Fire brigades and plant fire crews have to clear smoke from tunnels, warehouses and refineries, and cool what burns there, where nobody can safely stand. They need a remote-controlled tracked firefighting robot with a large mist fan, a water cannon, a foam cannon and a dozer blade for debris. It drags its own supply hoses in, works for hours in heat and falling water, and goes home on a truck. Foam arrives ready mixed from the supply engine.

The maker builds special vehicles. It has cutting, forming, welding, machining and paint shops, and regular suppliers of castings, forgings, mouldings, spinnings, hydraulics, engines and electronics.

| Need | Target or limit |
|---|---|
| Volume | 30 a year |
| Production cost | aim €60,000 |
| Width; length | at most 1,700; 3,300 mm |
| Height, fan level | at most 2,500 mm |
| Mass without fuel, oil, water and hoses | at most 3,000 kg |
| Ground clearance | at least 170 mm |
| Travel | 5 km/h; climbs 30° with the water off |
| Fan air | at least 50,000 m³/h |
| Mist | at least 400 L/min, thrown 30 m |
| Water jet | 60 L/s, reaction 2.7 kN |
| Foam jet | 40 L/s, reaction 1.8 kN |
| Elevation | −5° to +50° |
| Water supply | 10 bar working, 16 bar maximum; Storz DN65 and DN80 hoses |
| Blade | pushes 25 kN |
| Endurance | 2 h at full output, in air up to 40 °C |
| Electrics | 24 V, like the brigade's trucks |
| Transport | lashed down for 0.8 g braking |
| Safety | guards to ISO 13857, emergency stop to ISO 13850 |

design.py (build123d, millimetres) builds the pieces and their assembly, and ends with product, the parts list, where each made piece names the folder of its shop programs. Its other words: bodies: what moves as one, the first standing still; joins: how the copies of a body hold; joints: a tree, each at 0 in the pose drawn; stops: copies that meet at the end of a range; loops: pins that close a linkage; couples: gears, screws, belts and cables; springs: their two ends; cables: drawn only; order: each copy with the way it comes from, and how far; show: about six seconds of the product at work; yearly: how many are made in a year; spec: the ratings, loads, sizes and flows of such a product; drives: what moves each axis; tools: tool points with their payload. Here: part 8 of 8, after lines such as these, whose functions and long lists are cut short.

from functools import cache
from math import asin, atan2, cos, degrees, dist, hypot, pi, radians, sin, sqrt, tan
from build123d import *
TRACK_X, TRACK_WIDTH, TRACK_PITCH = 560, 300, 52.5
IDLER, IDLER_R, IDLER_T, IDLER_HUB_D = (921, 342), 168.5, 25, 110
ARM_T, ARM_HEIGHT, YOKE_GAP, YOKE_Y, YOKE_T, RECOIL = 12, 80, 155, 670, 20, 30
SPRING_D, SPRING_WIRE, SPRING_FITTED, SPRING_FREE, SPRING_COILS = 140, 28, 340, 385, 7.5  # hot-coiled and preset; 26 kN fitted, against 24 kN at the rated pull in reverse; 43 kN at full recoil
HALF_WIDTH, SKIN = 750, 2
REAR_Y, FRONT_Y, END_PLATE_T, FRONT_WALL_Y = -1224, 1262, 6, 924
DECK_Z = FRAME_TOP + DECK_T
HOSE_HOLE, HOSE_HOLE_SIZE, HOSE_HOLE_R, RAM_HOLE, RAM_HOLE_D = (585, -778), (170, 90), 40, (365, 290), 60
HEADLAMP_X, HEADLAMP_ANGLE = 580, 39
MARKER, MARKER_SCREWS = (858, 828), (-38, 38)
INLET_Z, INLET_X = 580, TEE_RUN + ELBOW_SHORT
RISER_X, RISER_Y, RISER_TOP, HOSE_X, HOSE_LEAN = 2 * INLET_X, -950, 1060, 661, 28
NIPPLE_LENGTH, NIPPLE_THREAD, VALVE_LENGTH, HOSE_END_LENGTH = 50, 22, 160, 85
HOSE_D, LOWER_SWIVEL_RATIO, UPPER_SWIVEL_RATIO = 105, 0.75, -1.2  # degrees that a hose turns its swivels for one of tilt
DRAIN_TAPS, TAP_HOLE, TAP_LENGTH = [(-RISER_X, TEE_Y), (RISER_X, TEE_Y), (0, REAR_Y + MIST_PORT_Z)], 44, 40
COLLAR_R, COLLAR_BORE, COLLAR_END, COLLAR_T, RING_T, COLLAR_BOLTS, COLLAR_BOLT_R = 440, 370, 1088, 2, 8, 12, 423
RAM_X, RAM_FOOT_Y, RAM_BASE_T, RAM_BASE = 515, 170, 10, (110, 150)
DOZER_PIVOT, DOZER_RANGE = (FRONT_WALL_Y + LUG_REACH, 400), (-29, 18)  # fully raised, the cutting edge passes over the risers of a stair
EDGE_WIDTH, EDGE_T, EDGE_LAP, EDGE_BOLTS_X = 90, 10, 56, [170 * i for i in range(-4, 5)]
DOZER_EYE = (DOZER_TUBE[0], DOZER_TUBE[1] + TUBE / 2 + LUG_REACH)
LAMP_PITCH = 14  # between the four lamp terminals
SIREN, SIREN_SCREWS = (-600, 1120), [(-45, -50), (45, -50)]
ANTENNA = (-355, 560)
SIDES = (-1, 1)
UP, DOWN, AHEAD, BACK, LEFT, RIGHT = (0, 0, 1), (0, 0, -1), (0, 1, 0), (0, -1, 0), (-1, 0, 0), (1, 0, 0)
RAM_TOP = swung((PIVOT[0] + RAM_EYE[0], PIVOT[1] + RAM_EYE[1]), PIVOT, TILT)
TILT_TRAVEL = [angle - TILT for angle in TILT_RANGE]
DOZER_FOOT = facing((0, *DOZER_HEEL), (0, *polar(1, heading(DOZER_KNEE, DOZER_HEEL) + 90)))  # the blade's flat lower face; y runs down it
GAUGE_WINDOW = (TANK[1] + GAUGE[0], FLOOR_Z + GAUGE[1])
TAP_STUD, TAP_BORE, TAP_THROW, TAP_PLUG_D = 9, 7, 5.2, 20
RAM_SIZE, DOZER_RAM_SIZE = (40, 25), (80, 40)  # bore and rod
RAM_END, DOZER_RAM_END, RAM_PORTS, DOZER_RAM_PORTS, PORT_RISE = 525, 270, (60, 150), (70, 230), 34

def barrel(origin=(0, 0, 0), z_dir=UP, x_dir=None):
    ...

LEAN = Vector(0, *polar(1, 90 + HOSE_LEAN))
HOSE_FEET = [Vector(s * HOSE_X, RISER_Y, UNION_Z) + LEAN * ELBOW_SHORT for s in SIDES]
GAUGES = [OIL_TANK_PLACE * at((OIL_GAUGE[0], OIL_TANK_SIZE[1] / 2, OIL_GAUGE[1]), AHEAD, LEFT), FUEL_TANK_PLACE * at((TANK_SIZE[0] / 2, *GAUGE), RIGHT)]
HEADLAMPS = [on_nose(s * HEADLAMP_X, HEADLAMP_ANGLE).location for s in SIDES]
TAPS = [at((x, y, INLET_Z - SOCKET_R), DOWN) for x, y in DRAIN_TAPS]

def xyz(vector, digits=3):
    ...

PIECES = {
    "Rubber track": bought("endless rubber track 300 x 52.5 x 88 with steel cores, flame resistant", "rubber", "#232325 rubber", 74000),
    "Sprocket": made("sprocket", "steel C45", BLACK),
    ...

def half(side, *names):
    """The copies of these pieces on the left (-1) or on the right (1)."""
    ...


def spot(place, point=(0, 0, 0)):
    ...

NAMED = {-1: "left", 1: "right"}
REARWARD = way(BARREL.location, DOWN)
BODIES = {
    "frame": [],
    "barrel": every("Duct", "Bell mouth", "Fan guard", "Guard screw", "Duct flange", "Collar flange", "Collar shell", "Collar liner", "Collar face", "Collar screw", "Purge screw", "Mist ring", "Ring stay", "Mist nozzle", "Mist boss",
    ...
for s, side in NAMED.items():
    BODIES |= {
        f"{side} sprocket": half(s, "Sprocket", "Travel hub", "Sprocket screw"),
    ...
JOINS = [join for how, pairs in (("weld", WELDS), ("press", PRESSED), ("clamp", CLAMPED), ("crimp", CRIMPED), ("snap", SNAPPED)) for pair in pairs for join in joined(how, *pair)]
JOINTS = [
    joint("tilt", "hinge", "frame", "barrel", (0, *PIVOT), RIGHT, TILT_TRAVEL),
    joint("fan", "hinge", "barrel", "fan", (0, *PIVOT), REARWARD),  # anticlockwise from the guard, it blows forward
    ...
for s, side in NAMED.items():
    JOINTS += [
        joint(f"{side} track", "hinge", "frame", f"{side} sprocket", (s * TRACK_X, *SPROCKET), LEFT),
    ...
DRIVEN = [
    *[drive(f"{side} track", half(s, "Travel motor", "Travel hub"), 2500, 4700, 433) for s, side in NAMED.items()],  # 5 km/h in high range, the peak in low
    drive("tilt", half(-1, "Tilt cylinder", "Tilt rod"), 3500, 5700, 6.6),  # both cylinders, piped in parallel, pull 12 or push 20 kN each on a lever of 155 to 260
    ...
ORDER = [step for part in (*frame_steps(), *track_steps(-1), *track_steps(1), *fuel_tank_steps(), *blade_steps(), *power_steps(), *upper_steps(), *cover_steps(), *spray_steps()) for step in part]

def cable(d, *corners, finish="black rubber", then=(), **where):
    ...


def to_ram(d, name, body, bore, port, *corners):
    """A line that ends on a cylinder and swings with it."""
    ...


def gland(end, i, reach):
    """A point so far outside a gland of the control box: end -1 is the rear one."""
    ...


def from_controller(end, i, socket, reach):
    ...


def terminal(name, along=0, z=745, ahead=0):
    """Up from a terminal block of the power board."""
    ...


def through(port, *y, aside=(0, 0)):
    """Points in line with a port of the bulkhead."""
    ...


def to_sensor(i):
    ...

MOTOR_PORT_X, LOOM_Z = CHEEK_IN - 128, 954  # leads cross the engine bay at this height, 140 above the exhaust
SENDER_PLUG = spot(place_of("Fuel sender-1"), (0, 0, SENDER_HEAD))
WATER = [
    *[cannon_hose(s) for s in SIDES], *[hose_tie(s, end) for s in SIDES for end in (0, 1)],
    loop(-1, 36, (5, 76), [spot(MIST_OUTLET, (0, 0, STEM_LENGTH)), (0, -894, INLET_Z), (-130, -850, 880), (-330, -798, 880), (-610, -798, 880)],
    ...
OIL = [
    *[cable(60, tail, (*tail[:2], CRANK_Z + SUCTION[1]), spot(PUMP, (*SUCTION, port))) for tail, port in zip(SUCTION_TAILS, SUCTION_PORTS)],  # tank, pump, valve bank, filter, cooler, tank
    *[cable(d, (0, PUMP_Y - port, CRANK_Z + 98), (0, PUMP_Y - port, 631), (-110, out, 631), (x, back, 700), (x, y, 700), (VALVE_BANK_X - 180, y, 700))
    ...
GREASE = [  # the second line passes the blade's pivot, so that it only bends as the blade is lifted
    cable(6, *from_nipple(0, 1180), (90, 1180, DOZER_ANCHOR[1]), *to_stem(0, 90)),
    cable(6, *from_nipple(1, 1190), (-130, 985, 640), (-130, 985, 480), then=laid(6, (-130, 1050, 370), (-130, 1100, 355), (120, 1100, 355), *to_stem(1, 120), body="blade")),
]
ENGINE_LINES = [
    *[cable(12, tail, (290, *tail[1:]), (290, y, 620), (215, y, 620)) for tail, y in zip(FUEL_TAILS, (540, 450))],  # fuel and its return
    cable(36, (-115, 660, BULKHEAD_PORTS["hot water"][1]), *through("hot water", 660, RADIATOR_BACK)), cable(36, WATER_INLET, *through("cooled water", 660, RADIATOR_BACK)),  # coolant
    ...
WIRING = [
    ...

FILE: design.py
    cable(5, (-660, -450, 712), (-660, -450, 782), (-686, -300, 782), (-686, -130, 782), gland(1, 0, -40), gland(1, 0, 70), (-671, 40, 940), (-445, 130, 938), (-445, 520, 940), (*ANTENNA, 940), (*ANTENNA, DECK_Z - 16)),
    cable(6, *terminal("lamps", -2.5, 709), gland(1, 2, -30), gland(1, 2, 70), (-607, 40, 955), (-690, 230, 950), (-690, 600, 940), *through("looms", 720, 830, aside=(-8, -10)), (-HEADLAMP_X, 1100, 800), spot(HEADLAMPS[0], (0, 0, -16))),  # lamps and siren, from one to the next
    *[cable(4, *terminal("lamps", LAMP_PITCH * i - 2.5, 700 + 3 * i), gland(1, 2, -30)) for i in (2, 3)],  # flashing lamps and siren join that loom
    cable(5, *terminal("lamps", LAMP_PITCH - 2.5, 770), (*gland(-1, 6, -90)[:2], 770), gland(-1, 6, -28), gland(-1, 6, 60), (-470, -725, 860)),  # the right work lamp joins the nozzle's loom
    cable(6, spot(HEADLAMPS[0], (0, 0, -16)), spot(HEADLAMPS[0], (20, -50, -16)), (-440, 1080, 912), (440, 1080, 912), spot(HEADLAMPS[1], (-20, -50, -16)), spot(HEADLAMPS[1], (0, 0, -16))),
    cable(6, *through("looms", 820, aside=(-8, -10)), (-660, 1000, 722), (SIREN[0], 1040, 722), (SIREN[0], SIREN[1] - 35, 722)),
    *[cable(5, spot(HEADLAMPS[s > 0], (0, 0, -16)), (s * 700, 1120, 780), (s * 700, *MARKER), (s * HALF_WIDTH, *MARKER)) for s in SIDES],
    cable(5, *from_controller(1, 1, (-40, 62), 70), (-639, 40, 948), (-681, 230, 940), (-681, 600, 932), *through("looms", 720, 830, aside=(-5, 10)), (-500, 900, 945), (-115, 1060, 915), *to_sensor(0)),
    cable(5, *to_sensor(0)[::-1], *to_sensor(1)),
    cable(5, *from_controller(1, 10, (-32, 62), 40), (-575, 10, LOOM_Z), (-450, -75, LOOM_Z), (-100, 10, LOOM_Z), (10, 10, LOOM_Z), *[spot(GAUGES[0], (x, 0, 10)) for x in (60, 28)]),  # tank senders
    cable(5, spot(GAUGES[0], (-28, 0, 10)), (650, 12, 880), (675, 88, 870), (738, 92, GAUGE_WINDOW[1]), spot(GAUGES[1], (-28, 0, 8))),
    cable(5, spot(GAUGES[0], (-28, 0, 10)), (300, 14, 872), (300, SENDER_PLUG[1], 850), (SENDER_PLUG[0] - 30, *SENDER_PLUG[1:]), SENDER_PLUG),
    *[to_ram(5, half(s, "Tilt cylinder")[0], f"{side} tilt cylinder", RAM_SIZE[0] - 2 * 4, sum(RAM_PORTS) / 2, *[*from_controller(1, 5, (32, 62), 60), (-475, 15, 945)] * (s < 0), (-390, 10, 952), (-340, 20, 975), (s * 340, 150, 975),
             (s * RAM_HOLE[0], RAM_HOLE[1] - 20, 955), (s * RAM_HOLE[0], RAM_HOLE[1] - 20, 1150), (s * (RAM_X - 50), RAM_HOLE[1] - 30, 1195)) for s, side in NAMED.items()],  # cylinder encoders
    to_ram(5, "Blade cylinder-1", "blade cylinder", DOZER_RAM_SIZE[0] - 2 * 4, sum(DOZER_RAM_PORTS) / 2, *from_controller(1, 11, (-28, 62), 40), (-480, 10, 930), (-340, 10, 925), (-340, 450, 925),
           *through("blade", 700, 990, aside=(-16, 0)), (-60, 990, 600), (-30, 990, 585)),
]
CABLES = WATER + OIL + GREASE + ENGINE_LINES + WIRING

product = {
    "name": "Tracked firefighting mist cannon robot",
    "yearly": 30,
    "pieces": PIECES,
    "bodies": BODIES,
    "joins": JOINS,
    "joints": JOINTS,
    "loops": [*[{"between": [f"{side} tilt rod", "barrel"], "at": xyz((s * RAM_X, *RAM_TOP)), "axis": RIGHT} for s, side in NAMED.items()],
              {"between": ["blade rod", "blade"], "at": xyz((0, *DOZER_EYE)), "axis": RIGHT}],
    "stops": [stop for s, side in NAMED.items() for stop in ({"joint": f"{side} recoil", "at": 0, "between": half(s, "Yoke plate", "Adjuster nut")},
                                                            {"joint": f"{side} recoil", "at": -RECOIL, "between": half(s, "Yoke plate", "Track adjuster")})],
    "couples": [{"follows": f"{side} idler", "drive": f"{side} track", "between": half(s, "Idler disc", "Sprocket"), "belt": half(s, "Rubber track")[0]} for s, side in NAMED.items()]
    + [{"follows": f"{side} {end} swivel", "drive": "tilt", "ratio": ratio, "cable": True}
       for s, side in NAMED.items() for end, ratio in (("lower", LOWER_SWIVEL_RATIO), ("upper", UPPER_SWIVEL_RATIO))],
    "springs": [{"copy": half(s, "Recoil spring")[0], "from": ["frame", [s * TRACK_X, YOKE_Y - SPRING_FITTED, IDLER[1]]], "to": [f"{side} yoke", [s * TRACK_X, YOKE_Y, IDLER[1]]]} for s, side in NAMED.items()],
    "drives": DRIVEN,
    "tools": [{"on": "Collar face-1", "at": spot(barrel((0, 0, COLLAR_END))), "payload_kg": 25},  # the water in cannons, hoses and ring
              {"on": "Cutting edge-1", "at": spot(DOZER_FOOT.location, (0, EDGE_WIDTH - EDGE_LAP, 0)), "payload_kg": 300}],
    "cables": CABLES,
    "order": ORDER,
    "show": [
        {"move": {"left track": 240, "right track": 240, "blade lift": DOZER_RANGE[0], "camera pan": 40}, "seconds": 1.5},
        {"move": {"left track": 120, "right track": 360, "blade lift": 0, "tilt": TILT_TRAVEL[0], "camera pan": -40, "camera tilt": 20}, "seconds": 1.5},
        {"move": {"tilt": TILT_TRAVEL[1], "fan": 1440, "camera pan": 0, "camera tilt": 45}, "seconds": 2},
        {"move": {"tilt": 0, "fan": 3600, "camera tilt": 0}, "seconds": 1.5, "steady": True},
    ],
    "spec": {
        "size": [2 * HALF_WIDTH, 2850, None],
        "grams": 2700000,
        "volts": 24,
        "loads": [{"on": "Jet nozzle-1", "newtons": 2700, "way": xyz(REARWARD)}, {"on": "Foam branch-1", "newtons": 1800, "way": xyz(REARWARD)}, {"on": "Cutting edge-1", "newtons": 25000, "way": xyz(BACK)}],
        "flows": [{"of": "water", "bar": 16, "in": [s * RISER_X, REAR_Y - END_PLATE_T - 20, INLET_Z], "out": xyz(HOSE_FEET[s > 0] + LEAN * HOSE_END_LENGTH / 2),
                   "open": {f"{side} cannon valve": 0}, "shut": {f"{side} cannon valve": 90}, "bore": 65} for s, side in NAMED.items()]
        + [{"of": "water", "bar": 16, "in": [s * RISER_X, REAR_Y - END_PLATE_T - 20, INLET_Z], "out": spot(TAPS[s > 0], (TAP_THROW, 0, TAP_LENGTH + 20)),
            "open": {f"{side} drain": 90, f"{side} cannon valve": 90}, "shut": {f"{side} drain": 0, f"{side} cannon valve": 90}, "bore": 6} for s, side in NAMED.items()],
    },
}
